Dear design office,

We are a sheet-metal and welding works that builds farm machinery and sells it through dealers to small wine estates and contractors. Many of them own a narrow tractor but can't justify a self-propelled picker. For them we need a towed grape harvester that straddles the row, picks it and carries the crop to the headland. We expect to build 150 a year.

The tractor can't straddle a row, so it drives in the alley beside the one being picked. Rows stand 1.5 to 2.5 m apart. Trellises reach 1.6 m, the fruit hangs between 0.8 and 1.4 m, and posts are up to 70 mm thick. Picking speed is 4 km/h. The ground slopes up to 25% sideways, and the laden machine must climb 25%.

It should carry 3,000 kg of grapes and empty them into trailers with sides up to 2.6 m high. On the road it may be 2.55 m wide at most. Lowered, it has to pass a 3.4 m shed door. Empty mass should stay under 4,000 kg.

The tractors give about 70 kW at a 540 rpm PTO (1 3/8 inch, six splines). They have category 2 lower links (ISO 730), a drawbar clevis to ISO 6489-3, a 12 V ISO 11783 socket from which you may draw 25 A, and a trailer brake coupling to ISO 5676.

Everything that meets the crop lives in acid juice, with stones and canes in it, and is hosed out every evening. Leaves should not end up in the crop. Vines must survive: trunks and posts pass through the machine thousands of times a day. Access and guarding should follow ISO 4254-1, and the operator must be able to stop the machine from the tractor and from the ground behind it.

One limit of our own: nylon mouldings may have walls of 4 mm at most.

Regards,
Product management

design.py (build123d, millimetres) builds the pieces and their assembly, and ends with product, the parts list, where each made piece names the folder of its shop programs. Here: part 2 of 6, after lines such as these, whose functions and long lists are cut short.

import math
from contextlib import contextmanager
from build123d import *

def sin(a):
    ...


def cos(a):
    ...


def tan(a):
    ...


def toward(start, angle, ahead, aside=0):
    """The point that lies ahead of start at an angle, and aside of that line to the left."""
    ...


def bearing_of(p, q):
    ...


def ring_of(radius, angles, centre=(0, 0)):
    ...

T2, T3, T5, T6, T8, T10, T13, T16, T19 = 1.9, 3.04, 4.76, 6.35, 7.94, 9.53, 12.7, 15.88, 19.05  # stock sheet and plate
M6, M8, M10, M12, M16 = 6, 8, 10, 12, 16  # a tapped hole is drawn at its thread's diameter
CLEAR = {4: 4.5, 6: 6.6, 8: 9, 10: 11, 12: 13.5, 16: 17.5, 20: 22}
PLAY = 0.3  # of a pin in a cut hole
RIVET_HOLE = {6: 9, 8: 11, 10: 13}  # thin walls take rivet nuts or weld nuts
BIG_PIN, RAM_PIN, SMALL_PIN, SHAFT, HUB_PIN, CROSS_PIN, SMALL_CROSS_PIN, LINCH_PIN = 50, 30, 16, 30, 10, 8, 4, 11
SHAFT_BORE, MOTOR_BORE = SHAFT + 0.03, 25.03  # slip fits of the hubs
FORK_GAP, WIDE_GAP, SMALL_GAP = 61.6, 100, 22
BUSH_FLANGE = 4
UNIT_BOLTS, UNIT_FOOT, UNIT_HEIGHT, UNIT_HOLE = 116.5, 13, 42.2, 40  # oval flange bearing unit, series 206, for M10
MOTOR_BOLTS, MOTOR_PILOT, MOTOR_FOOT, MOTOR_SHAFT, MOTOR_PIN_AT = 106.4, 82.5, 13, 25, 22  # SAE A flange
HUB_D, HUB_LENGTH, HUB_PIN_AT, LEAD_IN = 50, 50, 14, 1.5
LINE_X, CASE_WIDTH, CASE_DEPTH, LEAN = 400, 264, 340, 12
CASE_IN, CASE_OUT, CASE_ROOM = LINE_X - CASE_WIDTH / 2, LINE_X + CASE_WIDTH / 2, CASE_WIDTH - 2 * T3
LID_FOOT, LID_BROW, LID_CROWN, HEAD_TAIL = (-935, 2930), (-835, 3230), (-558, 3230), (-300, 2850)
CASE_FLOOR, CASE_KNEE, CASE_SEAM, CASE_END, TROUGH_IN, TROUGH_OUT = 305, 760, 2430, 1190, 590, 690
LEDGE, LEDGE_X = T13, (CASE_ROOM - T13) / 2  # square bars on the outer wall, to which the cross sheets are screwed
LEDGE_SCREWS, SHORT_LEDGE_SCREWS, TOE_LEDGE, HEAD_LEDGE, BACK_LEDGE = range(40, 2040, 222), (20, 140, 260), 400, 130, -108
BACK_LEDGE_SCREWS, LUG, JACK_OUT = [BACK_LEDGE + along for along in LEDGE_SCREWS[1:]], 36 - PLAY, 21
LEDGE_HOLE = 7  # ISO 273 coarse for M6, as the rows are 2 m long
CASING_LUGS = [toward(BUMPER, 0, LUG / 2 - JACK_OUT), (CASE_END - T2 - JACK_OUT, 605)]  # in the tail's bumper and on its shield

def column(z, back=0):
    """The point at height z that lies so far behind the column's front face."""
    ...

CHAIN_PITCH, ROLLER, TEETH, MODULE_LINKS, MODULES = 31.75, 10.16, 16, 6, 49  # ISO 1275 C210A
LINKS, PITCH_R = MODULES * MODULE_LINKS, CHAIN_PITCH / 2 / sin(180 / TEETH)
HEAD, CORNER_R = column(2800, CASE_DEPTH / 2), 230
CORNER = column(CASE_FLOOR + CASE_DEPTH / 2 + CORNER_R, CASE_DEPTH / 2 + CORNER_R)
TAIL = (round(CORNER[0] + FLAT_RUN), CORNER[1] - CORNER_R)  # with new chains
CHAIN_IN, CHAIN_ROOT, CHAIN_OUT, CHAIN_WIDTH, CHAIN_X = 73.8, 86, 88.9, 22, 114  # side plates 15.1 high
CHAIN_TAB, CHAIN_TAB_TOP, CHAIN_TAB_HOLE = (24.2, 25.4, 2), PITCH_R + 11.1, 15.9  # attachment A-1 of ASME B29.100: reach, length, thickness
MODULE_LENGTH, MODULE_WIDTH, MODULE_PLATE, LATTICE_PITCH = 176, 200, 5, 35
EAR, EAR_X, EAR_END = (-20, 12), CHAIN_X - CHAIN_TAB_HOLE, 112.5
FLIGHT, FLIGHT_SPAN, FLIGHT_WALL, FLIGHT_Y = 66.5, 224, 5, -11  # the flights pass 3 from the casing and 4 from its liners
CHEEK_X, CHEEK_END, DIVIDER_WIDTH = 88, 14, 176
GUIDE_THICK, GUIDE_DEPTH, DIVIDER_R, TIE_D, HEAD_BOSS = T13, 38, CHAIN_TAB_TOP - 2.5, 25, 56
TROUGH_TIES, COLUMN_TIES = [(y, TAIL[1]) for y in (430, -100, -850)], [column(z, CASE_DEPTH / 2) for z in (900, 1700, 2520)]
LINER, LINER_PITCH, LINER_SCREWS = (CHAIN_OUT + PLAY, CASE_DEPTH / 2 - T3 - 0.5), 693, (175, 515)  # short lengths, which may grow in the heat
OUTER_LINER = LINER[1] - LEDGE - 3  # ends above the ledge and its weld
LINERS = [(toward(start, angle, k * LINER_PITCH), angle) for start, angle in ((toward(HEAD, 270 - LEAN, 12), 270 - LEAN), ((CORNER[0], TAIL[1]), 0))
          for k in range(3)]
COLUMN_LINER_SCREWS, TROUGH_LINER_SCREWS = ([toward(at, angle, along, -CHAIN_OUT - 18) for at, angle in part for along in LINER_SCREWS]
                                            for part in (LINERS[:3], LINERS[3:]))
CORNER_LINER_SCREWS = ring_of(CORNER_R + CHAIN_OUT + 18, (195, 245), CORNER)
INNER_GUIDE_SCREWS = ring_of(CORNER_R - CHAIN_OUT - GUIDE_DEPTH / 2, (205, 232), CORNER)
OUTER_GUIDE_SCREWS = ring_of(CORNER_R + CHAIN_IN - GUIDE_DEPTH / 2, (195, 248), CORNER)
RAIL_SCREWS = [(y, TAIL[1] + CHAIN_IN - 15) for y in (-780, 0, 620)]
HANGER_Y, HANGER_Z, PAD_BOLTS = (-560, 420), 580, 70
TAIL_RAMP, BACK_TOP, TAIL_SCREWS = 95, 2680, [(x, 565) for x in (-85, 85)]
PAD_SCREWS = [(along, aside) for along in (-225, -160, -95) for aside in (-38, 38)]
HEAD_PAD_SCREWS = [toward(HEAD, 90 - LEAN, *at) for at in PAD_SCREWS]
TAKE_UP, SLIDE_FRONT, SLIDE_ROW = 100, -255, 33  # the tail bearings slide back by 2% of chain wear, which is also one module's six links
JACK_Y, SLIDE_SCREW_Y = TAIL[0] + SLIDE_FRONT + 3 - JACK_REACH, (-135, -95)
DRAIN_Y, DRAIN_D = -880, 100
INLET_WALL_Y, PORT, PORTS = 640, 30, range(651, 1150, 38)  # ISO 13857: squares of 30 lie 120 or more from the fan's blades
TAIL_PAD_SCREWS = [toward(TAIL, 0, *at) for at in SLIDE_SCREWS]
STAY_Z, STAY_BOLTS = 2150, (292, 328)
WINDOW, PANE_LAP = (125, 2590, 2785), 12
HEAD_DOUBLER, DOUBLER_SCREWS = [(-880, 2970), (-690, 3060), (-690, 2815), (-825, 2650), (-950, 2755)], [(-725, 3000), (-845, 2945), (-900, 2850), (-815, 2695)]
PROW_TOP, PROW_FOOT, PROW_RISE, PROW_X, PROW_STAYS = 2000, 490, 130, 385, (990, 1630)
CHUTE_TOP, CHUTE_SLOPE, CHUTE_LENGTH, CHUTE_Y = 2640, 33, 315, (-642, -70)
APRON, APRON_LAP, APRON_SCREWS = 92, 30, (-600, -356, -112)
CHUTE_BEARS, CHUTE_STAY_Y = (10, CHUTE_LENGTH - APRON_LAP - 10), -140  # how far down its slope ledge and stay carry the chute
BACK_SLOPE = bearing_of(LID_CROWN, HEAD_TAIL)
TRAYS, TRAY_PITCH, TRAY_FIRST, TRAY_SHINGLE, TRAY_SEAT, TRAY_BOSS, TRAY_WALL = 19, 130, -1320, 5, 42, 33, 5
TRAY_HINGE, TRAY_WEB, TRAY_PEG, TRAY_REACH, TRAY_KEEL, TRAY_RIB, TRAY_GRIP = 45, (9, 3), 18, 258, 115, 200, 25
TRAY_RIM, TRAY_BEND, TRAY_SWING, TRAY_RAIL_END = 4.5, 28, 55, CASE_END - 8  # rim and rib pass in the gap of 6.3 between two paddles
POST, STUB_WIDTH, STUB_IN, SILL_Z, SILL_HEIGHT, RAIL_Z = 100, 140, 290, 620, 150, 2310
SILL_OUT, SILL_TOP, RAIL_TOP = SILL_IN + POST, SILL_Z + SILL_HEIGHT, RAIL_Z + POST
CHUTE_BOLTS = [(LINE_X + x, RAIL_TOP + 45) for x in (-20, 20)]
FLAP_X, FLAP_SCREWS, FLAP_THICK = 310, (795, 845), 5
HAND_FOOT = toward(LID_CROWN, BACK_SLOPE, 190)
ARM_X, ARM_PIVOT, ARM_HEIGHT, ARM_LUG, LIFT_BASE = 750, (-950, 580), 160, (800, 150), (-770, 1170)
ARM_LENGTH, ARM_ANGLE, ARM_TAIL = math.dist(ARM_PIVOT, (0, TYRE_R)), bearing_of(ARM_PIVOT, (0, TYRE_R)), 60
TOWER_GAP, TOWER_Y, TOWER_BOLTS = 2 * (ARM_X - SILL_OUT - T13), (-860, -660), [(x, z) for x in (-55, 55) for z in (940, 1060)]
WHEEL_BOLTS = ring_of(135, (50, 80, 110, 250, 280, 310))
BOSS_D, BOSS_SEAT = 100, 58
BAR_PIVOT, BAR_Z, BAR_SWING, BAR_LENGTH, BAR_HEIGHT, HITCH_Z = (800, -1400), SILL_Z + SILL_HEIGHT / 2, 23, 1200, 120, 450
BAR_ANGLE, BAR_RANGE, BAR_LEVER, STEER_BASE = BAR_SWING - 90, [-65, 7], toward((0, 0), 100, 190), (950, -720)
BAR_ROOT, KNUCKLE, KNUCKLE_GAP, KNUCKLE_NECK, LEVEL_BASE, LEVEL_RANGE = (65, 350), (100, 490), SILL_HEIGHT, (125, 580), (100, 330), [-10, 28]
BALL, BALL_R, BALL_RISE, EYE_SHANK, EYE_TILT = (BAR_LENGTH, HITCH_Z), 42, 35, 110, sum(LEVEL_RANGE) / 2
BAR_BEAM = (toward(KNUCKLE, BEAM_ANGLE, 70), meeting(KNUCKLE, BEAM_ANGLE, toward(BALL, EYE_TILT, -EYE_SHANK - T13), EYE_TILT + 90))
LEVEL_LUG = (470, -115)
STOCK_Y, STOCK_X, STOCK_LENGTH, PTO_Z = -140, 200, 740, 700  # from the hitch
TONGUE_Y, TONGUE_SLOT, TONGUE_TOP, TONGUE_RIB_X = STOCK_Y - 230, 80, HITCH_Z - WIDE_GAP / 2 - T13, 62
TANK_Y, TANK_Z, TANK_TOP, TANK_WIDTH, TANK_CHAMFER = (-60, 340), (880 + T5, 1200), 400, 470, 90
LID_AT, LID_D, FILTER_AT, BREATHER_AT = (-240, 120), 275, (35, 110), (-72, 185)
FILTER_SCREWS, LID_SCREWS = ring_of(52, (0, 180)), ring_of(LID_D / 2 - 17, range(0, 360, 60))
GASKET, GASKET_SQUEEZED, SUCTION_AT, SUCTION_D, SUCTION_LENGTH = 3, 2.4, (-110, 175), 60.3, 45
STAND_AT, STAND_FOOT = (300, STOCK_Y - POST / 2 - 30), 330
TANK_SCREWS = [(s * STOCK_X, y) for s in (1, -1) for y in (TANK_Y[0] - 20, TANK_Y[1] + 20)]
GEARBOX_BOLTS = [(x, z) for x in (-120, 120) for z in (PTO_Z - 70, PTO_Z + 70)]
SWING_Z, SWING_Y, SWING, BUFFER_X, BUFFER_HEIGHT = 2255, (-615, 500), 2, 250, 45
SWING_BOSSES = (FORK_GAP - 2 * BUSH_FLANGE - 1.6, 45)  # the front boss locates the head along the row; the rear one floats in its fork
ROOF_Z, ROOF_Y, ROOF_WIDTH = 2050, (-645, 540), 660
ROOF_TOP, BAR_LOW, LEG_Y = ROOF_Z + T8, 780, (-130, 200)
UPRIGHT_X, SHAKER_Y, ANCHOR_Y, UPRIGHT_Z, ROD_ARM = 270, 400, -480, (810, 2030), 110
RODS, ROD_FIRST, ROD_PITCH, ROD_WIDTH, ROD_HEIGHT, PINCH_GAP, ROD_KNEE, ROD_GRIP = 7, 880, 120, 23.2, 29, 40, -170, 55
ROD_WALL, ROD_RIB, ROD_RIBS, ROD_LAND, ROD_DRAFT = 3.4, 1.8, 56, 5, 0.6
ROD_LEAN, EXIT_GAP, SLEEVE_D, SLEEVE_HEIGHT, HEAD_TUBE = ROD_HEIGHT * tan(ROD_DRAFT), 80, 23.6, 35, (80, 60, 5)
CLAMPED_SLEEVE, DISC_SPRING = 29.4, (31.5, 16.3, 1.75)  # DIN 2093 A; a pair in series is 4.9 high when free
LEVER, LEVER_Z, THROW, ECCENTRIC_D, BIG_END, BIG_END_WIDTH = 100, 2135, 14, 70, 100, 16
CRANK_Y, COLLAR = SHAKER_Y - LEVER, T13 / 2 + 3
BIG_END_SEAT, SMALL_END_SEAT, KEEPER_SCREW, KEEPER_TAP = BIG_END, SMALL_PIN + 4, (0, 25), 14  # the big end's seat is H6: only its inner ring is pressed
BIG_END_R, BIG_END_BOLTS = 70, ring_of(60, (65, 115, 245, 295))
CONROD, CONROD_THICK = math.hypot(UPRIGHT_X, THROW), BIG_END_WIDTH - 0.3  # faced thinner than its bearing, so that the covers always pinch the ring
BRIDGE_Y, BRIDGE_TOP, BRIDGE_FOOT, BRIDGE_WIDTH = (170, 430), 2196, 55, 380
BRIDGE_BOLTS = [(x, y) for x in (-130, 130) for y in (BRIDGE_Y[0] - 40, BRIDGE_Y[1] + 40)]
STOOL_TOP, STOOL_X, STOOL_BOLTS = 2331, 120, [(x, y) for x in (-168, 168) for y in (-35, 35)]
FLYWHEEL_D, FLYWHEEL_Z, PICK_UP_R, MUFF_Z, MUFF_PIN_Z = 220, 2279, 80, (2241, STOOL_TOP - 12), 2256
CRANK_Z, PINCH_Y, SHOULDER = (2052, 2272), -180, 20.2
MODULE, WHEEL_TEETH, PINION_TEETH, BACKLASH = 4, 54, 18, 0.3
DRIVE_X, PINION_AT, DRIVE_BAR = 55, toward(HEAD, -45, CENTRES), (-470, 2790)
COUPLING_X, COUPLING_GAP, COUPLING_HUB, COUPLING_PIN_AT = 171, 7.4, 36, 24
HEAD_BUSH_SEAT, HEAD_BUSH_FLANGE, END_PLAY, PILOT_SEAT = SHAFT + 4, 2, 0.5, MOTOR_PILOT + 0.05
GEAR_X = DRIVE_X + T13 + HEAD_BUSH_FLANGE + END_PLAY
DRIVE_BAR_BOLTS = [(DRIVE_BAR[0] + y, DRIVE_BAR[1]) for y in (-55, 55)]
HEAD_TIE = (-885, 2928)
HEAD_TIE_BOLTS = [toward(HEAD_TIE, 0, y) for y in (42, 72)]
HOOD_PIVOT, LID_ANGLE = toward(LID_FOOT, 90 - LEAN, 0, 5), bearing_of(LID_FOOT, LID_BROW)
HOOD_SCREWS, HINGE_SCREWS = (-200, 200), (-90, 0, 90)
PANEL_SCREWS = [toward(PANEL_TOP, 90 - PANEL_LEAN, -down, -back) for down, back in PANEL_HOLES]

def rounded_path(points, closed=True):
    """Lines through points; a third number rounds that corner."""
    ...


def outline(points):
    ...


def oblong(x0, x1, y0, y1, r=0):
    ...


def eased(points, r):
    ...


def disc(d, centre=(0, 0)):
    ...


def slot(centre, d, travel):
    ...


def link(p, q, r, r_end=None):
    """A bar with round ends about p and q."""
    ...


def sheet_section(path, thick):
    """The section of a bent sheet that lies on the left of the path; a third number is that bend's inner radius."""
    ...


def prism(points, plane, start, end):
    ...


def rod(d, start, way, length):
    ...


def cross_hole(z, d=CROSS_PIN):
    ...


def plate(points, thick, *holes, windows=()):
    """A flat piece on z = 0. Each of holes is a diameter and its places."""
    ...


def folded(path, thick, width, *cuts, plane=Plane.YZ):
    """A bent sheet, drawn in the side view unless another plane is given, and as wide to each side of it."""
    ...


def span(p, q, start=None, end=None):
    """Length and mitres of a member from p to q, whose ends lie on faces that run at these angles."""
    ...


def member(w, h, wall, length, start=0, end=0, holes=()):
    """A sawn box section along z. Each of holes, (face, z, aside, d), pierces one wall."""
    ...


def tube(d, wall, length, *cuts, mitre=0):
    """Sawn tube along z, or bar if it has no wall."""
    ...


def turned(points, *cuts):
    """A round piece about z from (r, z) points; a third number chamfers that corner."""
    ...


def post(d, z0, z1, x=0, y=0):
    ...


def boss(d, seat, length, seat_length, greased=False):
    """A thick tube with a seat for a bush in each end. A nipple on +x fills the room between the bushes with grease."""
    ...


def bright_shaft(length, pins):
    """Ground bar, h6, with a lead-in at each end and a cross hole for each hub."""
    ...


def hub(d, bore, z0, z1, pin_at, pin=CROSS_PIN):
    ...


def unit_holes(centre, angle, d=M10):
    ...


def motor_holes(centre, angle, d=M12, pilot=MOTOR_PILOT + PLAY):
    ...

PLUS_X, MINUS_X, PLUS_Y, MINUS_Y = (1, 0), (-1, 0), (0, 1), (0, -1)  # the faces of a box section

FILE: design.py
# ---------------------------------------------------------------- trailing arms, drawbar, pump unit
def make_arm_beam():
    return member(ARM_HEIGHT, POST, 8, ARM_LENGTH - 70 + ARM_TAIL)


def make_arm_cap():
    """Keeps the beam's section square where the wheel's moment enters."""
    return plate(oblong(3 - ARM_HEIGHT / 2, ARM_HEIGHT / 2 - 3, 3 - POST / 2, POST / 2 - 3, 13), T10)


def make_arm_boss():
    return boss(BOSS_D, BOSS_SEAT, TOWER_GAP - 2 * BUSH_FLANGE - 1.6, 50, greased=True)


def make_arm_cheek():
    return plate(link((0, 0), (270, 0), 75, 52), T13, (BOSS_D + PLAY, [(0, 0)]))


def make_arm_lug():
    x, y = ARM_LUG
    return plate([(x - 110, ARM_HEIGHT / 2), (x + 60, ARM_HEIGHT / 2), (x + 34, y + 34, 30), (x - 30, y + 34, 30)], T13, (RAM_PIN + PLAY, [ARM_LUG]))


def make_wheel_motor_plate():
    return plate(disc(330), T19, (CLEAR[16], WHEEL_BOLTS))


def make_drawbar_boss():
    return boss(BOSS_D, BOSS_SEAT, SILL_HEIGHT - 2 * BUSH_FLANGE - 1.6, 50, greased=True)


def make_drawbar_cheek():
    x, y = BAR_LEVER
    return plate([(-70, -75, 60), (160, -75, 40), (270, -42, 20), (270, 42, 20), (160, 75, 40), (80, 75, 40), (x + 30, y + 45, 32),
                  (x - 42, y + 32, 32)], T13, (BOSS_D + PLAY, [(0, 0)]), (RAM_PIN + PLAY, [BAR_LEVER]))


def make_drawbar_root():
    return member(WIDE_GAP, KNUCKLE_GAP, 8, BAR_ROOT[1] - BAR_ROOT[0])


def make_knuckle_plate():
    """Two hang from the root's sides, and carry the beam's pivot and the levelling ram."""
    (neck, low), (y, z), front, top = KNUCKLE_NECK, LEVEL_BASE, BAR_ROOT[1] - 10, BAR_Z + WIDE_GAP / 2 - 10
    corners = [(neck, top, 10), (neck, low, 35), (y - 70, low - 40, 50), (y - 45, z - 45, 40), (y + 35, z - 45, 40), (front, KNUCKLE[1], 100), (front, top, 10)]
    return plate(corners, T13, (BIG_PIN + PLAY, [KNUCKLE]), (RAM_PIN + PLAY, [LEVEL_BASE]))


def make_knuckle_web():
    return plate(oblong(-KNUCKLE_GAP / 2, KNUCKLE_GAP / 2, KNUCKLE_NECK[1], BAR_Z - WIDE_GAP / 2 - T13), T13)


def make_levelling_lug():
    x, y = LEVEL_LUG
    return plate([(x - 45, -BAR_HEIGHT / 2), (x - 34, y - 34, 30), (x + 30, y - 34, 30), (x + 135, -BAR_HEIGHT / 2)], T13, (RAM_PIN + PLAY, [LEVEL_LUG]))


def make_drawbar_beam():
    return member(BAR_HEIGHT, POST, 8, *span(*BAR_BEAM, None, EYE_TILT + 90))


def make_drawbar_end():
    return plate(oblong(-60, 60, -70, 70, 12), T13)


def make_headstock_beam():
    return member(POST, WIDE_GAP, 6, STOCK_LENGTH)


def make_headstock_cap():
    return plate(oblong(-48, 48, -48, 48, 10), T13, (28 + PLAY, [(0, 0)]))


def make_link_pin():
    """Lower link pin, ISO 730 category 2."""
    return turned([(0, -T13), (14, -T13, 1), (14, 0), (22, 0), (22, 30, 1), (14, 30), (14, 105, 3), (0, 105)], cross_hole(90, LINCH_PIN))


def make_headstock_upright():
    return member(60, 60, 5, TANK_Z[0] - T5 - 60 - HITCH_Z - WIDE_GAP / 2)


def make_tank_bearer():
    front = STOCK_Y - 30
    return member(60, 60, 5, TANK_Y[1] + 40 - front, holes=[(PLUS_X, y - front, 0, RIVET_HOLE[10]) for x, y in TANK_SCREWS if x > 0])


def make_hitch_jaw():
    return plate([(-110, STOCK_Y - 35, 8), (110, STOCK_Y - 35, 8), (42, 42, 36), (-42, 42, 36)], T13, (RAM_PIN + PLAY, [(0, 0)]))


def make_hitch_tongue():
    """Pinned in the clevis of the tractor's fixed drawbar, ISO 6489-3 category 2: the headstock can't rise with the lower links when the bins tip.
    The slot takes a pin 150 to 230 ahead of the link pins."""
    root = STOCK_Y + POST / 2
    return plate([(-95, root, 10), (-95, TONGUE_Y + 40, 30), (-42, TONGUE_Y - 45, 30), (42, TONGUE_Y - 45, 30), (95, TONGUE_Y + 40, 30), (95, root, 10)], T19,
                 windows=[oblong(-16.5, 16.5, TONGUE_Y - 16.5, TONGUE_Y + TONGUE_SLOT + 16.5, 16.5)])


def make_tongue_rib():
    face, tip, top = STOCK_Y - POST / 2, TONGUE_Y + 25, HITCH_Z + 36
    return plate([(face, TONGUE_TOP), (face, top), (face - 12, top), (tip, TONGUE_TOP + 12), (tip, TONGUE_TOP)], T10)


def make_gearbox_plate():
    return plate(oblong(-STOCK_X - 15, STOCK_X + 15, PTO_Z - 110, PTO_Z + 115, 10), T10, (70, [(0, PTO_Z)]), (CLEAR[12], GEARBOX_BOLTS))


def make_top_link_lug():
    """Top link hole, ISO 730 category 2."""
    face = STOCK_Y + 30
    return plate([(face, PTO_Z + 60), (face, PTO_Z + 130), (face - 60, 1035, 30), (face - 135, 1015, 30), (face - 90, PTO_Z + 110, 20)], T10,
                 (25.7, [(face - 85, 985)]))


def make_stand_sleeve():
    return member(60, 60, 4, POST, holes=[(PLUS_X, POST / 2, 0, CLEAR[12])])


def make_stand_leg():
    """With the screw in the upper hole, the foot stands on the ground."""
    return member(50, 50, 4, HITCH_Z + POST / 2, holes=[(PLUS_X, z - T10, 0, CLEAR[12]) for z in (HITCH_Z - STAND_FOOT, HITCH_Z)])


def make_stand_foot():
    return plate(oblong(-40, 40, -60, 240, 15), T10)


def tank_section():
    (low, top), wide = TANK_Z, TANK_WIDTH
    return [(wide, low + T3), (wide, top - TANK_CHAMFER), (TANK_TOP, top), (-TANK_TOP, top), (-wide, top - TANK_CHAMFER), (-wide, low + T3)]


def make_tank_shell():
    top = TANK_Z[1]
    holes = [(LID_D - 75, LID_AT), (70, FILTER_AT), (CLEAR[16], BREATHER_AT)]
    return folded(tank_section(), T3, TANK_Y[1] - TANK_Y[0] - 2 * T3, *[post(d, top - 5, top + 1, *at) for d, at in holes],
                  plane=Plane.XZ.offset(-sum(TANK_Y) / 2))


def make_tank_end():
    corners = tank_section()
    return plate([corners[0], *eased(corners[1:-1], 2.6 * T3), corners[-1]], T3)


def make_tank_floor():
    return plate(oblong(-TANK_WIDTH - 4, TANK_WIDTH + 4, TANK_Y[0] - 4, TANK_Y[1] + 4, 4), T3, (SUCTION_D - 6, [SUCTION_AT]))


def make_tank_foot():
    return plate(oblong(-28, 28, TANK_Y[0] - 36, TANK_Y[1] + 36, 6), T5, (CLEAR[10], [(0, y) for x, y in TANK_SCREWS if x > 0]))


def make_tank_cowl():
    return plate([(-TANK_TOP, 0), (TANK_TOP, 0), (TANK_TOP - 15, 105, 8), (15 - TANK_TOP, 105, 8)], T3)


def make_breather_boss():
    return plate(disc(44), T13, (M16, [(0, 0)]))


def make_suction_stub():
    return tube(SUCTION_D, 2.9, SUCTION_LENGTH)


def make_filter_pad():
    """The tank's sheet closes its screw holes from below."""
    return plate(disc(130), T13, (70, [(0, 0)]), (M6, FILTER_SCREWS))


def make_tank_ring():
    return plate(disc(LID_D), T13, (LID_D - 75, [(0, 0)]), (M6, LID_SCREWS))


def make_tank_gasket():
    return plate(disc(LID_D), GASKET, (LID_D - 75, [(0, 0)]), (CLEAR[6], LID_SCREWS))


def make_tank_cover():
    return plate(disc(LID_D), T5, (CLEAR[6], LID_SCREWS))


def make_tank_cover_boss():
    return plate(disc(LID_D - 75), T5)


# ---------------------------------------------------------------- shaker head
UPRIGHTS = [(s * UPRIGHT_X, y) for y in (SHAKER_Y, ANCHOR_Y) for s in (1, -1)]


def make_head_roof():
    holes = [pair for at in UPRIGHTS for pair in unit_holes(at, 90, CLEAR[10])] + [*unit_holes((0, CRANK_Y), 0, CLEAR[10]), (CLEAR[10], BRIDGE_BOLTS)]
    half, rim = ROOF_WIDTH / 2, ROOF_Z - 75
    path = [(half + 6, rim), (half + 6, ROOF_TOP), (-half - 6, ROOF_TOP), (-half - 6, rim)]
    return folded(path, T8, ROOF_Y[1] - ROOF_Y[0], *[post(d, ROOF_Z - 1, ROOF_TOP + 1, *at) for d, spots in holes for at in spots],
                  plane=Plane.XZ.offset(-sum(ROOF_Y) / 2))


def make_head_hanger():
    """Its shoulders meet the buffers at the ends of the swing."""
    shoulder = SWING_Z + (RAIL_Z - BUFFER_HEIGHT - SWING_Z - (BUFFER_X + 20) * tan(SWING)) * cos(SWING)
    half = [(290, ROOF_TOP), (290, shoulder, 8), (70, shoulder, 10), (35, SWING_Z + 44, 20)]
    lightening = [oblong(min(s * 80, s * 235), max(s * 80, s * 235), ROOF_TOP + 45, SWING_Z - 55, 25) for s in (1, -1)]
    return plate(half + [(-p[0], *p[1:]) for p in half[::-1]], T13, (60 + PLAY, [(0, SWING_Z)]), windows=lightening)


def make_swing_boss():
    return boss(60, RAM_PIN + 6, SWING_BOSSES[0], 30)


def make_rear_swing_boss():
    """Its end play takes up the errors of the two weldments."""
    return boss(60, RAM_PIN + 6, SWING_BOSSES[1], 30)


def make_head_leg():
    deep, wide, wall = HEAD_TUBE
    return member(wide, deep, wall, ROOF_Z - BAR_LOW - 2 * T13)


def make_head_spine():
    """Under the roof from hanger to hanger, against twist."""
    return member(*HEAD_TUBE, ROOF_Y[1] - ROOF_Y[0])


def make_head_beam():
    """From the spine to a leg: each pair of legs is a stiff portal, whose modes lie above the shaker's 10 Hz."""
    return member(*HEAD_TUBE, UPRIGHT_X - sum(HEAD_TUBE[:2]) / 2)


def make_spine_cap():
    half, wide = HEAD_TUBE[0] / 2 - 2, HEAD_TUBE[1] / 2 - 2
    return plate(oblong(-half, half, -wide, wide, 8), T3)


def make_leg_foot():
    return plate(oblong(-48, 48, -72, 72, 8), T13, (M12, [(0, -54), (0, 54)]))


def make_lower_bar():
    holes = [pair for y in (SHAKER_Y, ANCHOR_Y) for pair in unit_holes((0, y), 90)]
    return plate(oblong(-45, 45, ANCHOR_Y - 80, SHAKER_Y + 80, 20), T13, *holes, (CLEAR[12], [(0, y + dy) for y in LEG_Y for dy in (-54, 54)]))


def make_upright_shaft():
    return member(50, 50, 5, UPRIGHT_Z[1] - UPRIGHT_Z[0])


def journal(length, *cuts):
    return turned([(0, 0), (36, 0, 1), (36, 10, 1), (SHAFT / 2, 10), (SHAFT / 2, length, 1), (0, length)], *cuts)


def make_upper_journal():
    return journal(LEVER_Z + HUB_LENGTH / 2 + 3 - UPRIGHT_Z[1], cross_hole(LEVER_Z + HUB_PIN_AT - UPRIGHT_Z[1], HUB_PIN))


def make_lower_journal():
    return journal(UPRIGHT_Z[0] - BAR_LOW + UNIT_HEIGHT + 2)


def make_rod_arm():
    return plate(link((0, 0), (ROD_ARM, 0), 45, 20), T16, (M12, [(ROD_ARM - ROD_GRIP, 0), (ROD_ARM, 0)]), windows=[oblong(-25.1, 25.1, -25.1, 25.1, 10)])


ROD_SLEEVES = [(UPRIGHT_X, SHAKER_Y + ROD_ARM - ROD_GRIP), (UPRIGHT_X, SHAKER_Y + ROD_ARM), (UPRIGHT_X, ANCHOR_Y - ROD_ARM)]


def bow_path():
    """In plan. Two sleeves hold the rod on the shaker shaft's arm, which so swings the whole bow; the third pivots on the anchor post's.
    The channel is narrowest at the knee, which the pinch moves, and widens to the stiff rear bend to let the trellis posts out."""
    away, rear = (EXIT_GAP + ROD_WIDTH) / 2, SHAKER_Y + ROD_ARM + 20
    r, knee = (UPRIGHT_X - away) / 2, ((PINCH_GAP + ROD_WIDTH) / 2, ROD_KNEE, 400)
    return [ROD_SLEEVES[0], (UPRIGHT_X, rear + r, r), (away, rear + r, r), knee, ROD_SLEEVES[2]]


def bow_rod_pockets():
    """The room between the rod's walls, sleeves and ribs."""
    def in_wall(along, s):
        return tuple(path @ (along / path.length) + (path % (along / path.length)).cross(Vector(0, 0, s)) * (ROD_WIDTH - ROD_WALL) / 2)[:2]
    path, first = rounded_path(bow_path(), closed=False), ROD_GRIP + SLEEVE_D / 2 + ROD_LAND
    pitch = (path.length - SLEEVE_D / 2 - first) / ROD_RIBS
    ribs = [(in_wall(first + k * pitch, (-1) ** k), in_wall(first + (k + 1) * pitch - ROD_LAND, -(-1) ** k)) for k in range(ROD_RIBS)]
    with BuildPart() as part:
        with BuildSketch():
            add(Face(path.offset_2d(ROD_WIDTH / 2 - ROD_WALL)))
            add([outline(link(p, q, ROD_RIB / 2)) for p, q in ribs], mode=Mode.SUBTRACT)
            with Locations(*ROD_SLEEVES):
                Circle(SMALL_PIN / 2 + 2.8, mode=Mode.SUBTRACT)
            for grown in (-1.1, 1.1):  # rounds the corners
                offset(amount=grown)
        extrude(amount=ROD_HEIGHT - ROD_WALL, dir=(0, 0, 1), taper=ROD_DRAFT)
    return part.part


def make_bow_rod():
    """Smooth and rounded above. Ribs in a zigzag make it about as stiff upright and in twist as in plan, so that it can't roll over.
    Disc springs clamp each rear sleeve with 3 kN, and follow its creep; the front one is lower than its screw's shoulder, and turns."""
    def cone(d, height, lean):
        return turned([(0, 0), (d / 2, 0), (d / 2 - lean, height), (0, height)])
    path = rounded_path(bow_path(), closed=False)
    half = [(ROD_WIDTH / 2, 0), (ROD_WIDTH / 2 - ROD_LEAN, ROD_HEIGHT, 4), (5, ROD_HEIGHT)]
    with BuildPart() as part:
        sweep(Plane(origin=path @ 0, x_dir=(1, 0, 0), z_dir=(0, -1, 0)) * outline([*half, (0, ROD_HEIGHT - 0.8, 20), *[(-p[0], *p[1:]) for p in half[::-1]]]),
              path=path)
        add([Pos(*at) * cone(SLEEVE_D, height, ROD_LEAN) for at, height in zip(ROD_SLEEVES, (CLAMPED_SLEEVE, CLAMPED_SLEEVE, SLEEVE_HEIGHT - PLAY))])
        add(bow_rod_pockets(), mode=Mode.SUBTRACT)
        add([Pos(*at) * cone(SMALL_PIN + play, SLEEVE_HEIGHT, -ROD_LEAN) for at, play in zip(ROD_SLEEVES, (0.05, 0.05, 0.2))], mode=Mode.SUBTRACT)
    return part.part


def make_right_bow_rod():
    with BuildPart() as part:
        add(mirror(make_bow_rod(), Plane.YZ, mode=Mode.PRIVATE))
    return part.part


def make_lever():
    return plate(link((0, 0), (LEVER, 0), 42, 20), T13, (HUB_D + PLAY, [(0, 0)]), (M12, [(LEVER, 0)]))


def make_lever_hub():
    return hub(HUB_D, SHAFT_BORE, -HUB_LENGTH / 2, HUB_LENGTH / 2, HUB_PIN_AT, HUB_PIN)


def make_pinch_post():
    height = LEVER_Z + T13 / 2 - ROOF_TOP
    return tube(40, 0, height, post(M12, height - 26, height))


def make_crankshaft():
    """Its upper end is turned down to the size of the motor's shaft."""
    length, step_at = CRANK_Z[1] - CRANK_Z[0], MUFF_Z[0] - 1 - CRANK_Z[0]
    return turned([(0, 0), (SHAFT / 2, 0, LEAD_IN), (SHAFT / 2, step_at, 1), (MOTOR_SHAFT / 2, step_at), (MOTOR_SHAFT / 2, length, LEAD_IN), (0, length)],
                  cross_hole(LEVER_Z - CRANK_Z[0], HUB_PIN), cross_hole(MUFF_PIN_Z - CRANK_Z[0]))


def make_flywheel_muff():
    """Couples the motor straight to the crankshaft; its two pins lie crosswise."""
    length, r = MUFF_Z[1] - MUFF_Z[0], MOTOR_BORE / 2
    return turned([(r, 0, 0.5), (HUB_D / 2, 0, 1), (HUB_D / 2, length, 1), (r, length, 0.5)], cross_hole(MUFF_PIN_Z - MUFF_Z[0]),
                  rod(CROSS_PIN, (0, -HUB_D, STOOL_TOP - MOTOR_PIN_AT - MUFF_Z[0]), (0, 1, 0), 2 * HUB_D))


def make_flywheel():
    """The pick-up counts its holes."""
    return plate(disc(FLYWHEEL_D), T19, (HUB_D + PLAY, [(0, 0)]), (20, ring_of(PICK_UP_R, range(30, 360, 60))))


def make_eccentric():
    """Two seats for the connecting rods' bearings, with the shaft's bore off their axis."""
    r, end = ECCENTRIC_D / 2 + 0.01, COLLAR + BIG_END_WIDTH
    profile = [(0, -end), (r, -end, 0.6), (r, -COLLAR), (r + 4, -COLLAR), (r + 4, COLLAR), (r, COLLAR), (r, end, 0.6), (0, end)]
    taps = [post(M6, z, z + KEEPER_TAP, *KEEPER_SCREW) for z in (-end, end - KEEPER_TAP)]
    return turned(profile, post(SHAFT_BORE, -end, end, 0, -THROW), rod(HUB_PIN, (-50, -THROW, 0), (1, 0, 0), 100), *taps)


def make_bearing_keeper():
    return plate(disc(ECCENTRIC_D + 8), T3, (SHAFT + 1, [(0, -THROW)]), (CLEAR[6], [KEEPER_SCREW]))

def make_connecting_rod():
    r = BIG_END_R
    waist = [(-r, -r, r), (52, -r, r), (95, -22, 60), (CONROD + 22, -22, 22), (CONROD + 22, 22, 22), (95, 22, 60), (52, r, r), (-r, r, r)]
    return plate(waist, CONROD_THICK, (BIG_END_SEAT, [(0, 0)]), (SMALL_END_SEAT, [(CONROD, 0)]), (CLEAR[6], BIG_END_BOLTS))


def make_big_end_cover():
    """Two of them, bolted through the rod, pinch the bearing's outer ring."""
    return plate(disc(2 * BIG_END_R), T3, (BIG_END - 8, [(0, 0)]), (CLEAR[6], BIG_END_BOLTS))


def involute_teeth(teeth):
    """The outline of a spur gear with a tooth on +x."""
    pitch = MODULE * teeth / 2
    base, root, tip = pitch * cos(20), pitch - 1.25 * MODULE, pitch + MODULE

    def half_angle(r):
        pressure = math.acos(min(base / r, 1))
        return math.degrees((math.pi * MODULE - BACKLASH) / 4 / pitch + tan(20) - math.radians(20) - math.tan(pressure) + pressure)

    def half_foot(r):
        """Under the base circle the flank is the path of the hob's rounded corner."""
        corner = (math.pi * MODULE + BACKLASH) / 4 - 1.25 * MODULE * tan(20) - 0.25 * ((base - r) / (base - root)) ** 2
        return 180 / teeth - math.degrees((corner - math.sqrt(r * r - root * root)) / pitch + math.acos(root / r))

    start = max(base, root)
    flank = [(r, half_angle(r)) for r in (start + (tip - start) * (k / 5) ** 1.5 for k in range(6))]
    foot = [(r, half_foot(r)) for r in (root + (start - root) * (k / 4) ** 2 for k in range(4))] * (base > root) + flank[:1]
    curves, edges = [foot, flank] if base > root else [flank], []
    for middle in (360 * k / teeth for k in range(teeth)):
        rising, falling = ([[Vector(*toward((0, 0), middle + s * a, r)) for r, a in curve] for curve in curves] for s in (-1, 1))
        following = Vector(*toward((0, 0), middle + 360 / teeth - foot[0][1], root))
        edges += [*map(Edge.make_spline, rising + falling), Edge.make_line(rising[-1][-1], falling[-1][-1]), Edge.make_line(falling[0][0], following)]
    return Face(Wire(edges))


def spur_gear(teeth, bore, hub_d, hub_length, width, pin_at, pin):
    tip, top = MODULE * (teeth + 2) / 2, hub_length + width
    blank = turned([(bore / 2, 0, 0.5), (hub_d / 2, 0, 1), (hub_d / 2, hub_length), (tip, hub_length), (tip, top), (bore / 2, top, 0.5)],
                   cross_hole(pin_at, pin))
    with BuildPart() as part:
        add(blank)
        add(Solid.extrude(involute_teeth(teeth), (0, 0, top)), mode=Mode.INTERSECT)
    made = part.part
    made.stock = {**blank.stock, "teeth": {"module": MODULE, "teeth": teeth, "from": hub_length, "to": top, "backlash": BACKLASH / 2}}
    return made


def make_gear_wheel():
    return spur_gear(WHEEL_TEETH, SHAFT_BORE, 60, 25, 30, 12, HUB_PIN)


def make_pinion():
    return spur_gear(PINION_TEETH, MOTOR_BORE, HUB_D, 26, 34, MOTOR_PIN_AT - 12, CROSS_PIN)


def make_drive_bridge():
    (y0, y1), low, top = BRIDGE_Y, ROOF_TOP, BRIDGE_TOP - T8
    path = [(y0 - BRIDGE_FOOT - 5, low), (y0 + T8, low), (y0 + T8, top), (y1 - T8, top), (y1 - T8, low), (y1 + BRIDGE_FOOT + 5, low)]
    holes = [*unit_holes((0, CRANK_Y), 0, CLEAR[10]), (CLEAR[10], [(x, CRANK_Y + y) for x, y in STOOL_BOLTS])]
    return folded(path, T8, BRIDGE_WIDTH, *[post(d, top - 1, top + 9, *at) for d, spots in holes for at in spots],
                  *[post(CLEAR[10], low - 1, low + 9, *at) for at in BRIDGE_BOLTS])


def make_motor_stool():
    half, low, top = BRIDGE_WIDTH / 2, BRIDGE_TOP, STOOL_TOP - T8
    path = [(-half, low), (-STOOL_X, low), (-STOOL_X, top), (STOOL_X, top), (STOOL_X, low), (half, low)]
    holes = [*motor_holes((0, 0), 0, CLEAR[12]), (M12 + 0.5, [(-PICK_UP_R, 0)])]
    return folded(path, T8, 120, *[post(d, top - 1, top + 9, *at) for d, spots in holes for at in spots],
                  *[post(CLEAR[10], low - 1, low + 9, *at) for at in STOOL_BOLTS], plane=Plane.XZ)


# ---------------------------------------------------------------- conveyors
KNEE_Y = column(CASE_KNEE, CASE_DEPTH)[0]
TOE = [column(CASE_FLOOR + 70), (column(CASE_FLOOR)[0] + 85, CASE_FLOOR)]


def make_column_wall():
    corners = [*TOE, (KNEE_Y, CASE_FLOOR), (KNEE_Y, CASE_KNEE), column(CASE_SEAM, CASE_DEPTH), column(CASE_SEAM)]
    screws = INNER_GUIDE_SCREWS + OUTER_GUIDE_SCREWS + CORNER_LINER_SCREWS + COLUMN_LINER_SCREWS[1:]
    return plate(corners, T3, (CLEAR[10], COLUMN_TIES[:2]), (CLEAR[6], screws))


def trough_wall(rim, bolt_holes, ports=()):
    corners = [(KNEE_Y, CASE_FLOOR), (CASE_END, CASE_FLOOR), (CASE_END, TROUGH_OUT), *rim]
    slots = [slot(toward(TAIL, 0, TAKE_UP / 2), UNIT_HOLE, TAKE_UP / 2), *[slot(at, CLEAR[6], 2.5) for at in RAIL_SCREWS[::2]]]
    return plate(corners, T3, (CLEAR[10], bolt_holes), (CLEAR[6], TROUGH_LINER_SCREWS + RAIL_SCREWS[1:2]), (CLEAR[8], TAIL_PAD_SCREWS),
                 windows=[*slots, *ports])


def make_inner_trough_wall():
    """Behind the tunnel's last flap it rises to the fan, and keeps hands from the inlet. There the trays drain through ports."""
    rim = [(INLET_WALL_Y, TROUGH_OUT, 10), (INLET_WALL_Y, TROUGH_IN), (KNEE_Y, TROUGH_IN)]
    return trough_wall(rim, TROUGH_TIES, [oblong(y, y + PORT, TROUGH_IN, TROUGH_IN + PORT, 2) for y in PORTS])


def make_outer_trough_wall():
    return trough_wall([(KNEE_Y, TROUGH_OUT)], TROUGH_TIES + CASING_LUGS)


def lid_path():
    return [toward(LID_FOOT, LID_ANGLE, 8), LID_BROW, LID_CROWN, toward(LID_CROWN, BACK_SLOPE, 60)]


def head_plate(*holes):
    """Its upper edge is set back to carry the lid."""
    gap = T2 + 0.5
    under_lid = [toward(LID_FOOT, LID_ANGLE, -6, -gap), (LID_BROW[0] + 1.8, LID_BROW[1] - gap, 6), (LID_CROWN[0] - 6, LID_CROWN[1] - gap, 10),
                 toward(LID_CROWN, BACK_SLOPE, 66, -gap - 3)]
    corners = [column(CASE_SEAM), column(LID_FOOT[1] - 8), *under_lid, toward(LID_CROWN, BACK_SLOPE, 66), HEAD_TAIL, (-330, 2740), column(2490, CASE_DEPTH),
               column(CASE_SEAM, CASE_DEPTH)]
    return plate(corners, T3, (CLEAR[10], COLUMN_TIES[2:]), (CLEAR[6], COLUMN_LINER_SCREWS[:1]), *holes)


def make_inner_head_plate():
    return head_plate((CLEAR[10], DRIVE_BAR_BOLTS), (CLEAR[8], HEAD_PAD_SCREWS + HEAD_TIE_BOLTS), (CLEAR[6], PANEL_SCREWS), (UNIT_HOLE, [HEAD]))


def make_outer_head_plate():
    return head_plate((HEAD_BOSS + PLAY, [HEAD]), (CLEAR[8], DOUBLER_SCREWS))


def make_head_boss():
    return boss(HEAD_BOSS, HEAD_BUSH_SEAT, 22, 22)


def make_head_doubler():
    """Stiffens the outer head plate round the shaft's boss."""
    return plate(eased(HEAD_DOUBLER, 20), T3, (HEAD_BOSS + 16, [HEAD]), (CLEAR[8], DOUBLER_SCREWS))


def make_column_eye():
    """Stands on y = 0."""
    return plate([(-22, 0), (22, 0), (15, 36, 13), (-15, 36, 13)], T5, (16, [(0, 20)]))


def make_panel_pad():
    return plate(link(*PANEL_SCREWS, 11), T10, (M6, PANEL_SCREWS))


def make_head_bearing_pad():
    return plate(oblong(-250, 90, -54, 54, 12), T13, (CLEAR[8], PAD_SCREWS), *unit_holes((0, 0), 0))


def make_tail_bearing_pad():
    """Covers the wall's slot wherever it stands."""
    first, last = SLIDE_SCREW_Y[0] - TAKE_UP, SLIDE_SCREW_Y[1] + 4
    return plate(oblong(SLIDE_FRONT, TAKE_UP + 30, -50, 50, 12), T13, *unit_holes((0, 0), 0),
                 windows=[slot(((first + last) / 2, s * SLIDE_ROW), CLEAR[8], (last - first) / 2) for s in (1, -1)])


def make_jack_lug():
    """Stands on y = 0. Two more in each conveyor's tail take the outer wall's last bolts."""
    return plate(oblong(-LUG / 2, LUG / 2, 0, LUG, 3), T10, (M10, [(0, JACK_OUT)]))


def make_jack_anvil():
    return plate([(-15, T13), (15, T13), (15, JACK_OUT + 12, 5), (-15, JACK_OUT + 12, 5)], T10)


def make_hanger_pad():
    return plate(oblong(-60, 60, -25, 25, 6), T13, (M12, [(s * PAD_BOLTS / 2, 0) for s in (1, -1)]))


def make_stay_pad():
    """Reaches from wall to wall, so that the stay doesn't load the column's thin back."""
    return plate(oblong(CASE_IN, CASE_OUT - T3, -30, 30, 3), T13, (M10, [(x, 0) for x in STAY_BOLTS]))


def up_column(z):
    """How far a height lies up the column's face from the ground."""
    return z / cos(LEAN)


def window(grown, apron=0):
    width, low, high = WINDOW
    return oblong(-width / 2 - grown, width / 2 + grown, up_column(low) - grown - apron, up_column(high) + grown, 6)


def column_front_screws():
    top = up_column(toward(LINERS[0][0], 180 - LEAN, CASE_DEPTH / 2)[1])
    return [top - along for along in LEDGE_SCREWS] + [TOE_LEDGE + along for along in SHORT_LEDGE_SCREWS]


def make_column_front():
    top = up_column(LID_FOOT[1])
    holes = (CLEAR[6], [(x, top - 22) for x in HINGE_SCREWS]), (LEDGE_HOLE, [(LEDGE_X, y) for y in column_front_screws()])
    return plate(oblong(-CASE_ROOM / 2, CASE_ROOM / 2, up_column(TOE[0][1] + 6), top - 9), T3, *holes, windows=[window(PANE_LAP + 1)])


def make_window_frame():
    return plate(window(22, 113), T2, windows=[window(0)])


def make_window_pane():
    return plate(window(PANE_LAP), 3)


def make_column_band():
    return plate(oblong(-CASE_ROOM / 2, CASE_ROOM / 2, -28, 28, 3), T3)


def make_column_back():
    return plate(oblong(-CASE_ROOM / 2, CASE_ROOM / 2, 0, up_column(BACK_TOP - CASE_KNEE)), T2, (LEDGE_HOLE, [(LEDGE_X, y) for y in BACK_LEDGE_SCREWS]))


def make_head_back():
    length = math.dist(LID_CROWN, HEAD_TAIL)
    return plate(oblong(-CASE_ROOM / 2, CASE_ROOM / 2, 68, length), T3, (CLEAR[8], [(x, math.dist(LID_CROWN, HAND_FOOT)) for x in (-40, 40)]),
                 (CLEAR[6], [(LEDGE_X, HEAD_LEDGE + y) for y in SHORT_LEDGE_SCREWS]))


def ledge(screws):
    """Square bar along z, tapped across."""
    length = screws[0] + screws[-1]
    with BuildPart() as part:
        with BuildSketch():
            Rectangle(LEDGE, LEDGE)
        extrude(amount=length)
        add([cross_hole(z, M6) for z in screws], mode=Mode.SUBTRACT)
    made = part.part
    made.stock = {"section": {"type": "rect", "w": LEDGE, "h": LEDGE}, "from": 0, "to": length}
    return made


def make_casing_ledge():
    return ledge(LEDGE_SCREWS)


def make_short_ledge():
    return ledge(SHORT_LEDGE_SCREWS)


TOE_R = CORNER_R + CASE_DEPTH / 2


def ground_guard(s):
    """The floor that the flights sweep: rolled round the corner up to the column's front, and turned up at the tail."""
    y, rise = CORNER[0] - TOE_R, (TOE_R - T3 - TOE_R * cos(LEAN)) / sin(LEAN)
    holes = [(DRAIN_D, (0, DRAIN_Y)), *[(LEDGE_HOLE, (s * LEDGE_X, CORNER[0] + along)) for along in LEDGE_SCREWS]]
    return folded([(y, CORNER[1] + rise), (y, CASE_FLOOR, TOE_R - T3), (CASE_END - TAIL_RAMP, CASE_FLOOR), (CASE_END, CASE_FLOOR + TAIL_RAMP)], T3, CASE_ROOM,
                  *[post(d, CASE_FLOOR - 1, CASE_FLOOR + 5, *at) for d, at in holes])


def make_ground_guard():
    return ground_guard(1)


def make_right_ground_guard():
    return ground_guard(-1)


def make_toe_plate():
    return folded([*TOE, (CORNER[0] - math.sqrt(2 * TOE_R * T3), CASE_FLOOR)], T3, CASE_ROOM)


def make_tail_shield():
    screws = [rod(CLEAR[6], (x, CASE_END - 3, z), (0, 1, 0), 5) for x, z in TAIL_SCREWS]
    return folded([(CASE_END, TAIL_SCREWS[0][1] - 25), (CASE_END, TROUGH_OUT - 60), (CASE_END - 50, TROUGH_OUT)], T2, CASE_ROOM, *screws)


def make_tail_flap():
    """Three tongues keep the berries in, and let stones out."""
    half, low, top = CASE_ROOM / 2, CASE_FLOOR + 42, TAIL_SCREWS[0][1] + 15
    slits = [p for x in (-half / 3, half / 3) for p in ((x - 1.5, low), (x - 1.5, top - 45, 1.5), (x + 1.5, top - 45, 1.5), (x + 1.5, low))]
    return plate([(-half, low, 6), *slits, (half, low, 6), (half, top, 6), (-half, top, 6)], FLAP_THICK, (CLEAR[6], TAIL_SCREWS))


def make_tail_bumper():
    return member(40, 40, 2, CASE_ROOM)


def make_tail_strip():
    z = TAIL_SCREWS[0][1]
    return plate(oblong(-120, 120, z - 15, z + 15, 4), T3, (CLEAR[6], TAIL_SCREWS))


def make_divider():
    """Behind the rising lattice, so that the berries stay on the flights; its foot leads the modules in."""
    face = CASE_DEPTH / 2 - DIVIDER_R
    knee = column(650, face)
    return folded([toward(HEAD, 180 - LEAN, DIVIDER_R), (*knee, 290), toward(knee, -55, 150)], T2, DIVIDER_WIDTH)


def make_divider_rib():
    """About its tie, with the divider on +x."""
    return plate([(-22, -22, 20), (DIVIDER_R - T2, -50), (DIVIDER_R - T2, 50), (-22, 22, 20)], T3, (TIE_D + PLAY, [(0, 0)]))


def make_chute():
    y0, y1 = CHUTE_Y
    half = CHUTE_LENGTH / 2
    corners = [prism([(s * half, 8), (s * (half + 1), 8), (s * (half + 1), 70), (s * (half - 50), 70)], Plane.XZ, -y1 - 1, 1 - y0) for s in (1, -1)]
    return folded([(y0, 32), (y0, 0), (y1, 0), (y1, 70)], T2, CHUTE_LENGTH, *corners)


def on_chute(along):
    """The point (x, z) that lies so far down the chute's underside."""
    return toward((CASE_IN + T3, CHUTE_TOP), -CHUTE_SLOPE, along)


def make_chute_ledge():
    """Carries the chute's front edge on the column's back."""
    return plate([*[(along, column(on_chute(along)[1], CASE_DEPTH)[0]) for along in CHUTE_BEARS], *[(along, CHUTE_Y[0] + 35, 5) for along in CHUTE_BEARS[::-1]]], T3)


def make_chute_stay():
    """Carries the chute's rear end on the top rail."""
    foot = RAIL_TOP + 22
    return plate([*map(on_chute, CHUTE_BEARS), (LINE_X + 45, foot, 10), (LINE_X - 40, foot, 10)], T5, (CLEAR[8], CHUTE_BOLTS))


def make_chute_tab():
    """Its slots take up the errors of the two weldments."""
    return plate([(LINE_X - 34, RAIL_TOP), (LINE_X + 34, RAIL_TOP), *[(LINE_X + x, RAIL_TOP + 68, 8) for x in (34, -34)]], T6,
                 windows=[oblong(x - 4.5, x + 4.5, z - 8, z + 8, 4.5) for x, z in CHUTE_BOLTS])


def apron_plate(reach, thick, hole):
    """About the chute's lip, down its slope along x."""
    return plate(oblong(-APRON_LAP, reach, CHUTE_Y[0] - sum(CHUTE_Y) / 2, CHUTE_Y[1] - sum(CHUTE_Y) / 2, 4), thick,
                 (hole, [(-APRON_LAP / 2, y - sum(CHUTE_Y) / 2) for y in APRON_SCREWS]))


def make_apron_bar():
    return apron_plate(0, T10, M6)


def make_chute_apron():
    """Carries the crop over the bin's wall, which brushes it aside when the bin tips."""
    return apron_plate(APRON, FLAP_THICK, CLEAR[6])


def make_apron_strip():
    return apron_plate(0, T3, CLEAR[6])


PROW_WIDTH = math.hypot(PROW_X - CASE_IN - 8, PROW_RISE)


def make_prow():
    return plate([(0, PROW_FOOT), (PROW_WIDTH, PROW_FOOT), (PROW_WIDTH, PROW_TOP), (0, PROW_TOP)], T3)


def make_prow_rib():
    return plate([(CASE_IN + 8, 0), (CASE_OUT - 8, 0), (CASE_OUT - 8, 10), (PROW_X, PROW_RISE)], T3)


def make_prow_stay():
    return plate([(CASE_OUT - 78, 0), (CASE_OUT - 8, 0), (CASE_OUT - 8, 10), (PROW_X, PROW_RISE),
                  toward((PROW_X, PROW_RISE), bearing_of((PROW_X, PROW_RISE), (CASE_IN + 8, 0)), 24)], T3)


def make_prow_cap():
    return plate([(CASE_IN + 8, 0), (PROW_X, 0), (PROW_X, PROW_RISE)], T3)


def make_toe_skid():
    y = TOE[1][0]
    return plate(eased([(CASE_IN, y + 100), (CASE_IN, y - 100), (350, y - 205), (CASE_OUT, y - 110), (CASE_OUT, y + 100)], 12), T6)


def make_vent_flap():
    return folded([(-67, 67), (0, 0), (18, 0)], T2, 110)


def make_tray_rail():
    seats = [TRAY_FIRST + k * TRAY_PITCH for k in range(TRAYS)]
    return plate(oblong(0, TRAY_SEAT + TRAY_HINGE + 10, seats[0] - 40, TRAY_RAIL_END), T8, (M8, [(TRAY_SEAT, y) for y in seats]),
                 (CLEAR[8], [(TRAY_SEAT - TRAY_PEG, y) for y in seats]))


def make_gutter_end():
    """Closes the gutter between the tray rail and the wall."""
    return plate([(CASE_IN, TROUGH_IN - T8), (CASE_IN, TROUGH_IN + PORT), (CASE_IN - 85, TROUGH_IN + PORT, 4), (CASE_IN - 85, TROUGH_IN + 10, 4)], T3)


def tray_plane(s):
    """The paddle's upper face: it rises to the rear, to lie over the next tray."""
    return Plane(origin=(0, 0, TRAY_BOSS - 1.5), x_dir=(1, 0, 0), z_dir=(0, -s * sin(TRAY_SHINGLE), cos(TRAY_SHINGLE)))


def tray_counterbore():
    return turned([(0, TRAY_GRIP), (8.3, TRAY_GRIP), (8.5, TRAY_BOSS + 1), (0, TRAY_BOSS + 1)])


def make_right_tray():
    """Polyurethane, 60 Shore D. The web between boss and paddle is the hinge and its spring; the peg keeps the boss from turning.
    The web stands square to the paddle, which so swings in its own plane: over the next paddle, its boss and its sunk screw, by 55 degrees.
    Keel, rib and rim keep the paddle from drooping."""
    def under(x, depth):
        return (x, top - TRAY_WALL - depth)
    top, (thick, thin) = tray_plane(1).origin.Z, TRAY_WEB
    paddle = [(TRAY_HINGE, -62, 20), (TRAY_REACH, 5, 20), (TRAY_REACH, 165, 25), (TRAY_HINGE + 55, 115, 40), (TRAY_HINGE, 72, 20)]
    rim = [(TRAY_REACH - 1, 45), (TRAY_REACH - 1, 163.6, 19), (TRAY_HINGE + 70, 118.6)]
    web = [toward((0, top), TRAY_SHINGLE, y, z) for y, z in ((-thick / 2, 0), (thick / 2, 0), (thin / 2, 2 - top), (-thin / 2, 2 - top))]
    with BuildPart() as part:
        add(prism(web, Plane.YZ, 0, TRAY_RIB))
        add(prism([(TRAY_HINGE + 15, 1), (TRAY_RIB + 1, 1), under(TRAY_RIB + 1, -1), under(TRAY_RIB - 25, TRAY_RIM), under(TRAY_KEEL, TRAY_RIM)], Plane.XZ,
                  -thick, thick), mode=Mode.SUBTRACT)
        extrude(Plane.XY.offset(TRAY_BOSS) * outline(oblong(-TRAY_PEG, 0, -3, 3)), amount=2 - TRAY_BOSS, taper=1.5)
        add(Pos(-TRAY_PEG, 0) * turned([(0, -6), (4.2, -6), (5, TRAY_BOSS), (0, TRAY_BOSS)]))
        split(bisect_by=tray_plane(1), keep=Keep.BOTTOM)
        extrude(tray_plane(1) * outline(paddle), amount=-TRAY_WALL, taper=8)
        extrude(tray_plane(1) * sheet_section(rim, TRAY_WALL), amount=TRAY_RIM, taper=7)
        add(turned([(0, 0), (11, 0), (11.7, TRAY_BOSS - 2), (11.6, TRAY_BOSS), (0, TRAY_BOSS)]))
        add([turned([(0, 0), (5.75, 0), (5.15, TRAY_GRIP), (0, TRAY_GRIP)]), tray_counterbore()], mode=Mode.SUBTRACT)
    return part.part


def make_left_tray():
    with BuildPart() as part:
        add(mirror(make_right_tray(), Plane.XZ, mode=Mode.PRIVATE))
    return part.part


def make_casing_tie():
    return tube(TIE_D, 0, CASE_ROOM, post(M10, 0, 22), post(M10, CASE_ROOM - 22, CASE_ROOM))


def corner_guide(inner, outer, screws=()):
    first, last = 180.3 - LEAN, 269.7
    with BuildPart() as part:
        with BuildSketch():
            with Locations(CORNER):
                Circle(outer)
                Circle(inner, mode=Mode.SUBTRACT)
            add(outline([CORNER, *ring_of(2 * outer, (first, (first + last) / 2, last), CORNER)]), mode=Mode.INTERSECT)
            if screws:
                with Locations(*screws):
                    Circle(M6 / 2, mode=Mode.SUBTRACT)
        extrude(amount=GUIDE_THICK)
    return part.part


def make_inner_corner_guide():
    return corner_guide(CORNER_R - CHAIN_OUT - GUIDE_DEPTH, CORNER_R - CHAIN_OUT, INNER_GUIDE_SCREWS)


def make_outer_corner_guide():
    return corner_guide(CORNER_R + CHAIN_IN - GUIDE_DEPTH, CORNER_R + CHAIN_IN, OUTER_GUIDE_SCREWS)


def make_corner_liner():
    return corner_guide(*[CORNER_R + r for r in LINER], CORNER_LINER_SCREWS)


def make_outer_corner_liner():
    return corner_guide(CORNER_R + LINER[0], CORNER_R + OUTER_LINER, CORNER_LINER_SCREWS)


def make_corner_ledge():
    return corner_guide(TOE_R - T3 - LEDGE, TOE_R - T3 - 0.1)


def liner(edge):
    """Carries the lower chain, and fills the room between the flights' ends and the wall."""
    return plate(oblong(1.5, LINER_PITCH - 1.5, -edge, -LINER[0], 3), GUIDE_THICK, (M6, [(along, -CHAIN_OUT - 18) for along in LINER_SCREWS]))


def make_liner():
    return liner(LINER[1])


def make_outer_liner():
    return liner(OUTER_LINER)


def make_wear_rail():
    top = TAIL[1] + CHAIN_IN
    return plate(oblong(-880, TAIL[0] - 160, top - 30, top, 10), GUIDE_THICK, (M6, RAIL_SCREWS))


def belt_loop(r):
    """The belt's way at r from its middle line, in the sense of its travel."""
    up, bend = 90 - LEAN, tan((90 + LEAN) / 2)
    knee = lambda radius: (CORNER[0] - radius * bend, CORNER[1] - radius, radius)
    return [(TAIL[0] + r, TAIL[1] + r, r), (TAIL[0] + r, TAIL[1] - r, r), knee(CORNER_R + r), (*toward(HEAD, up, r, r), r), (*toward(HEAD, up, r, -r), r),
            knee(CORNER_R - r)]


def module_places():
    """Each module in the side view, on the attachments of every sixth link: z out from the chains, y along their travel."""
    way, places = rounded_path(belt_loop(PITCH_R)), []
    for k in range(MODULES):
        at, ahead = way.position_at((k + 0.3) / MODULES), way.tangent_at((k + 0.3) / MODULES)
        out = Vector(0, -ahead.Y, ahead.X)
        places.append(Location(Plane(origin=Vector(0, at.X, at.Y) + out * (CHAIN_TAB_TOP - PITCH_R), x_dir=(1, 0, 0), z_dir=out)))
    return places


def make_belt_module():
    """Polyurethane, 60 Shore D, which doesn't swell in juice. Berries and juice fall through the lattice of the upper run.
    Between its cheeks the flight is a scoop that lifts both. Nothing backs it: it folds over a stone or a cane, and stands up again."""
    def cheek(x):
        foot, top = oblong(x - 1.5, x + 1.5, FLIGHT_Y, CHEEK_END), oblong(x - 0.8, x + 0.8, FLIGHT_Y - 0.6, FLIGHT_Y + 0.6)
        return Solid.make_loft([outline(s).outer_wire().translate((0, 0, MODULE_PLATE + z)) for s, z in ((foot, 0), (top, FLIGHT - 1))], ruled=True)
    half, long, wall, end = MODULE_WIDTH / 2, MODULE_LENGTH / 2, FLIGHT_WALL / 2, FLIGHT_SPAN / 2
    ear = [(half, -long), (half, EAR[0]), (EAR_END, EAR[0]), (EAR_END, EAR[1]), (half, EAR[1]), (half, long)]
    with BuildPart() as part:
        with BuildSketch():
            add(outline(ear + [(-x, y) for x, y in ear[::-1]]))
            with Locations((0, -48), (0, 48)):
                with GridLocations(LATTICE_PITCH, 36, 5, 2):
                    Rectangle(27, 26, mode=Mode.SUBTRACT)
            with GridLocations(2 * EAR_X, 0, 2, 1):
                Circle(CLEAR[6] / 2, mode=Mode.SUBTRACT)
        extrude(amount=MODULE_PLATE)
        extrude(Plane.XY.offset(MODULE_PLATE) * outline(oblong(-end, end, FLIGHT_Y - wall, FLIGHT_Y + wall)), amount=FLIGHT, taper=0.6)
        add([cheek(s * CHEEK_X) for s in (1, -1)])
    return part.part


def make_sprocket():
    """Roller seats and flanks to ISO 1275, for the C210A chain."""
    seat, root = 0.505 * ROLLER + 0.1, PITCH_R - ROLLER / 2
    apex = (root + seat - seat / sin(28), 0)
    flank = toward(apex, 28, 14.5)
    mouth = toward(flank, 42, 8)
    with BuildPart() as part:
        with BuildSketch():
            Circle(CHAIN_ROOT)
            with PolarLocations(0, TEETH):
                add(outline([(*apex, seat), (*flank, 25), mouth, (mouth[0], -mouth[1]), (flank[0], -flank[1], 25)]), mode=Mode.SUBTRACT)
            Circle((HUB_D + PLAY) / 2, mode=Mode.SUBTRACT)
        extrude(amount=T8)
    return part.part


def make_sprocket_hub():
    return hub(HUB_D, SHAFT_BORE, -HUB_LENGTH / 2, HUB_LENGTH / 2, HUB_PIN_AT, HUB_PIN)


HUB_X = CHAIN_X - 14  # the middle of a sprocket's hub, from the middle of the belt
SHAFT_END, HEAD_SHAFT_END = CASE_WIDTH / 2 + T13 + UNIT_HEIGHT + 2, CASE_OUT + 19
HEAD_SHAFT_START, DRIVE_SHAFT_END = COUPLING_X + COUPLING_GAP / 2, COUPLING_X - COUPLING_GAP / 2


def make_head_shaft():
    return bright_shaft(HEAD_SHAFT_END - HEAD_SHAFT_START, [COUPLING_PIN_AT, *[LINE_X + e * (HUB_X - HUB_PIN_AT) - HEAD_SHAFT_START for e in (1, -1)]])


def make_drive_shaft():
    return bright_shaft(2 * DRIVE_SHAFT_END, [COUPLING_PIN_AT, DRIVE_SHAFT_END + GEAR_X + 12, 2 * DRIVE_SHAFT_END - COUPLING_PIN_AT])


def make_tail_shaft():
    return bright_shaft(2 * SHAFT_END, [SHAFT_END + e * (HUB_X - HUB_PIN_AT) for e in (1, -1)])


def make_drive_bar():
    return member(60, 60, 4, 2 * (CASE_IN - T8))


def make_drive_bar_end():
    y, z = DRIVE_BAR
    return plate(oblong(y - 72, y + 72, z - 40, z + 40, 8), T8, (CLEAR[10], DRIVE_BAR_BOLTS))


def make_head_tie():
    """Joins the two conveyor heads behind the hood's hinges."""
    return member(40, 40, 3, 2 * (CASE_IN - T6))


def make_head_tie_end():
    y, z = HEAD_TIE
    return plate(oblong(y - 25, y + 88, z - 25, z + 25, 6), T6, (CLEAR[8], HEAD_TIE_BOLTS))


def drive_bar_window():
    y, z = DRIVE_BAR
    return oblong(y - 30.1, y + 30.1, z - 30.1, z + 30.1, 8)
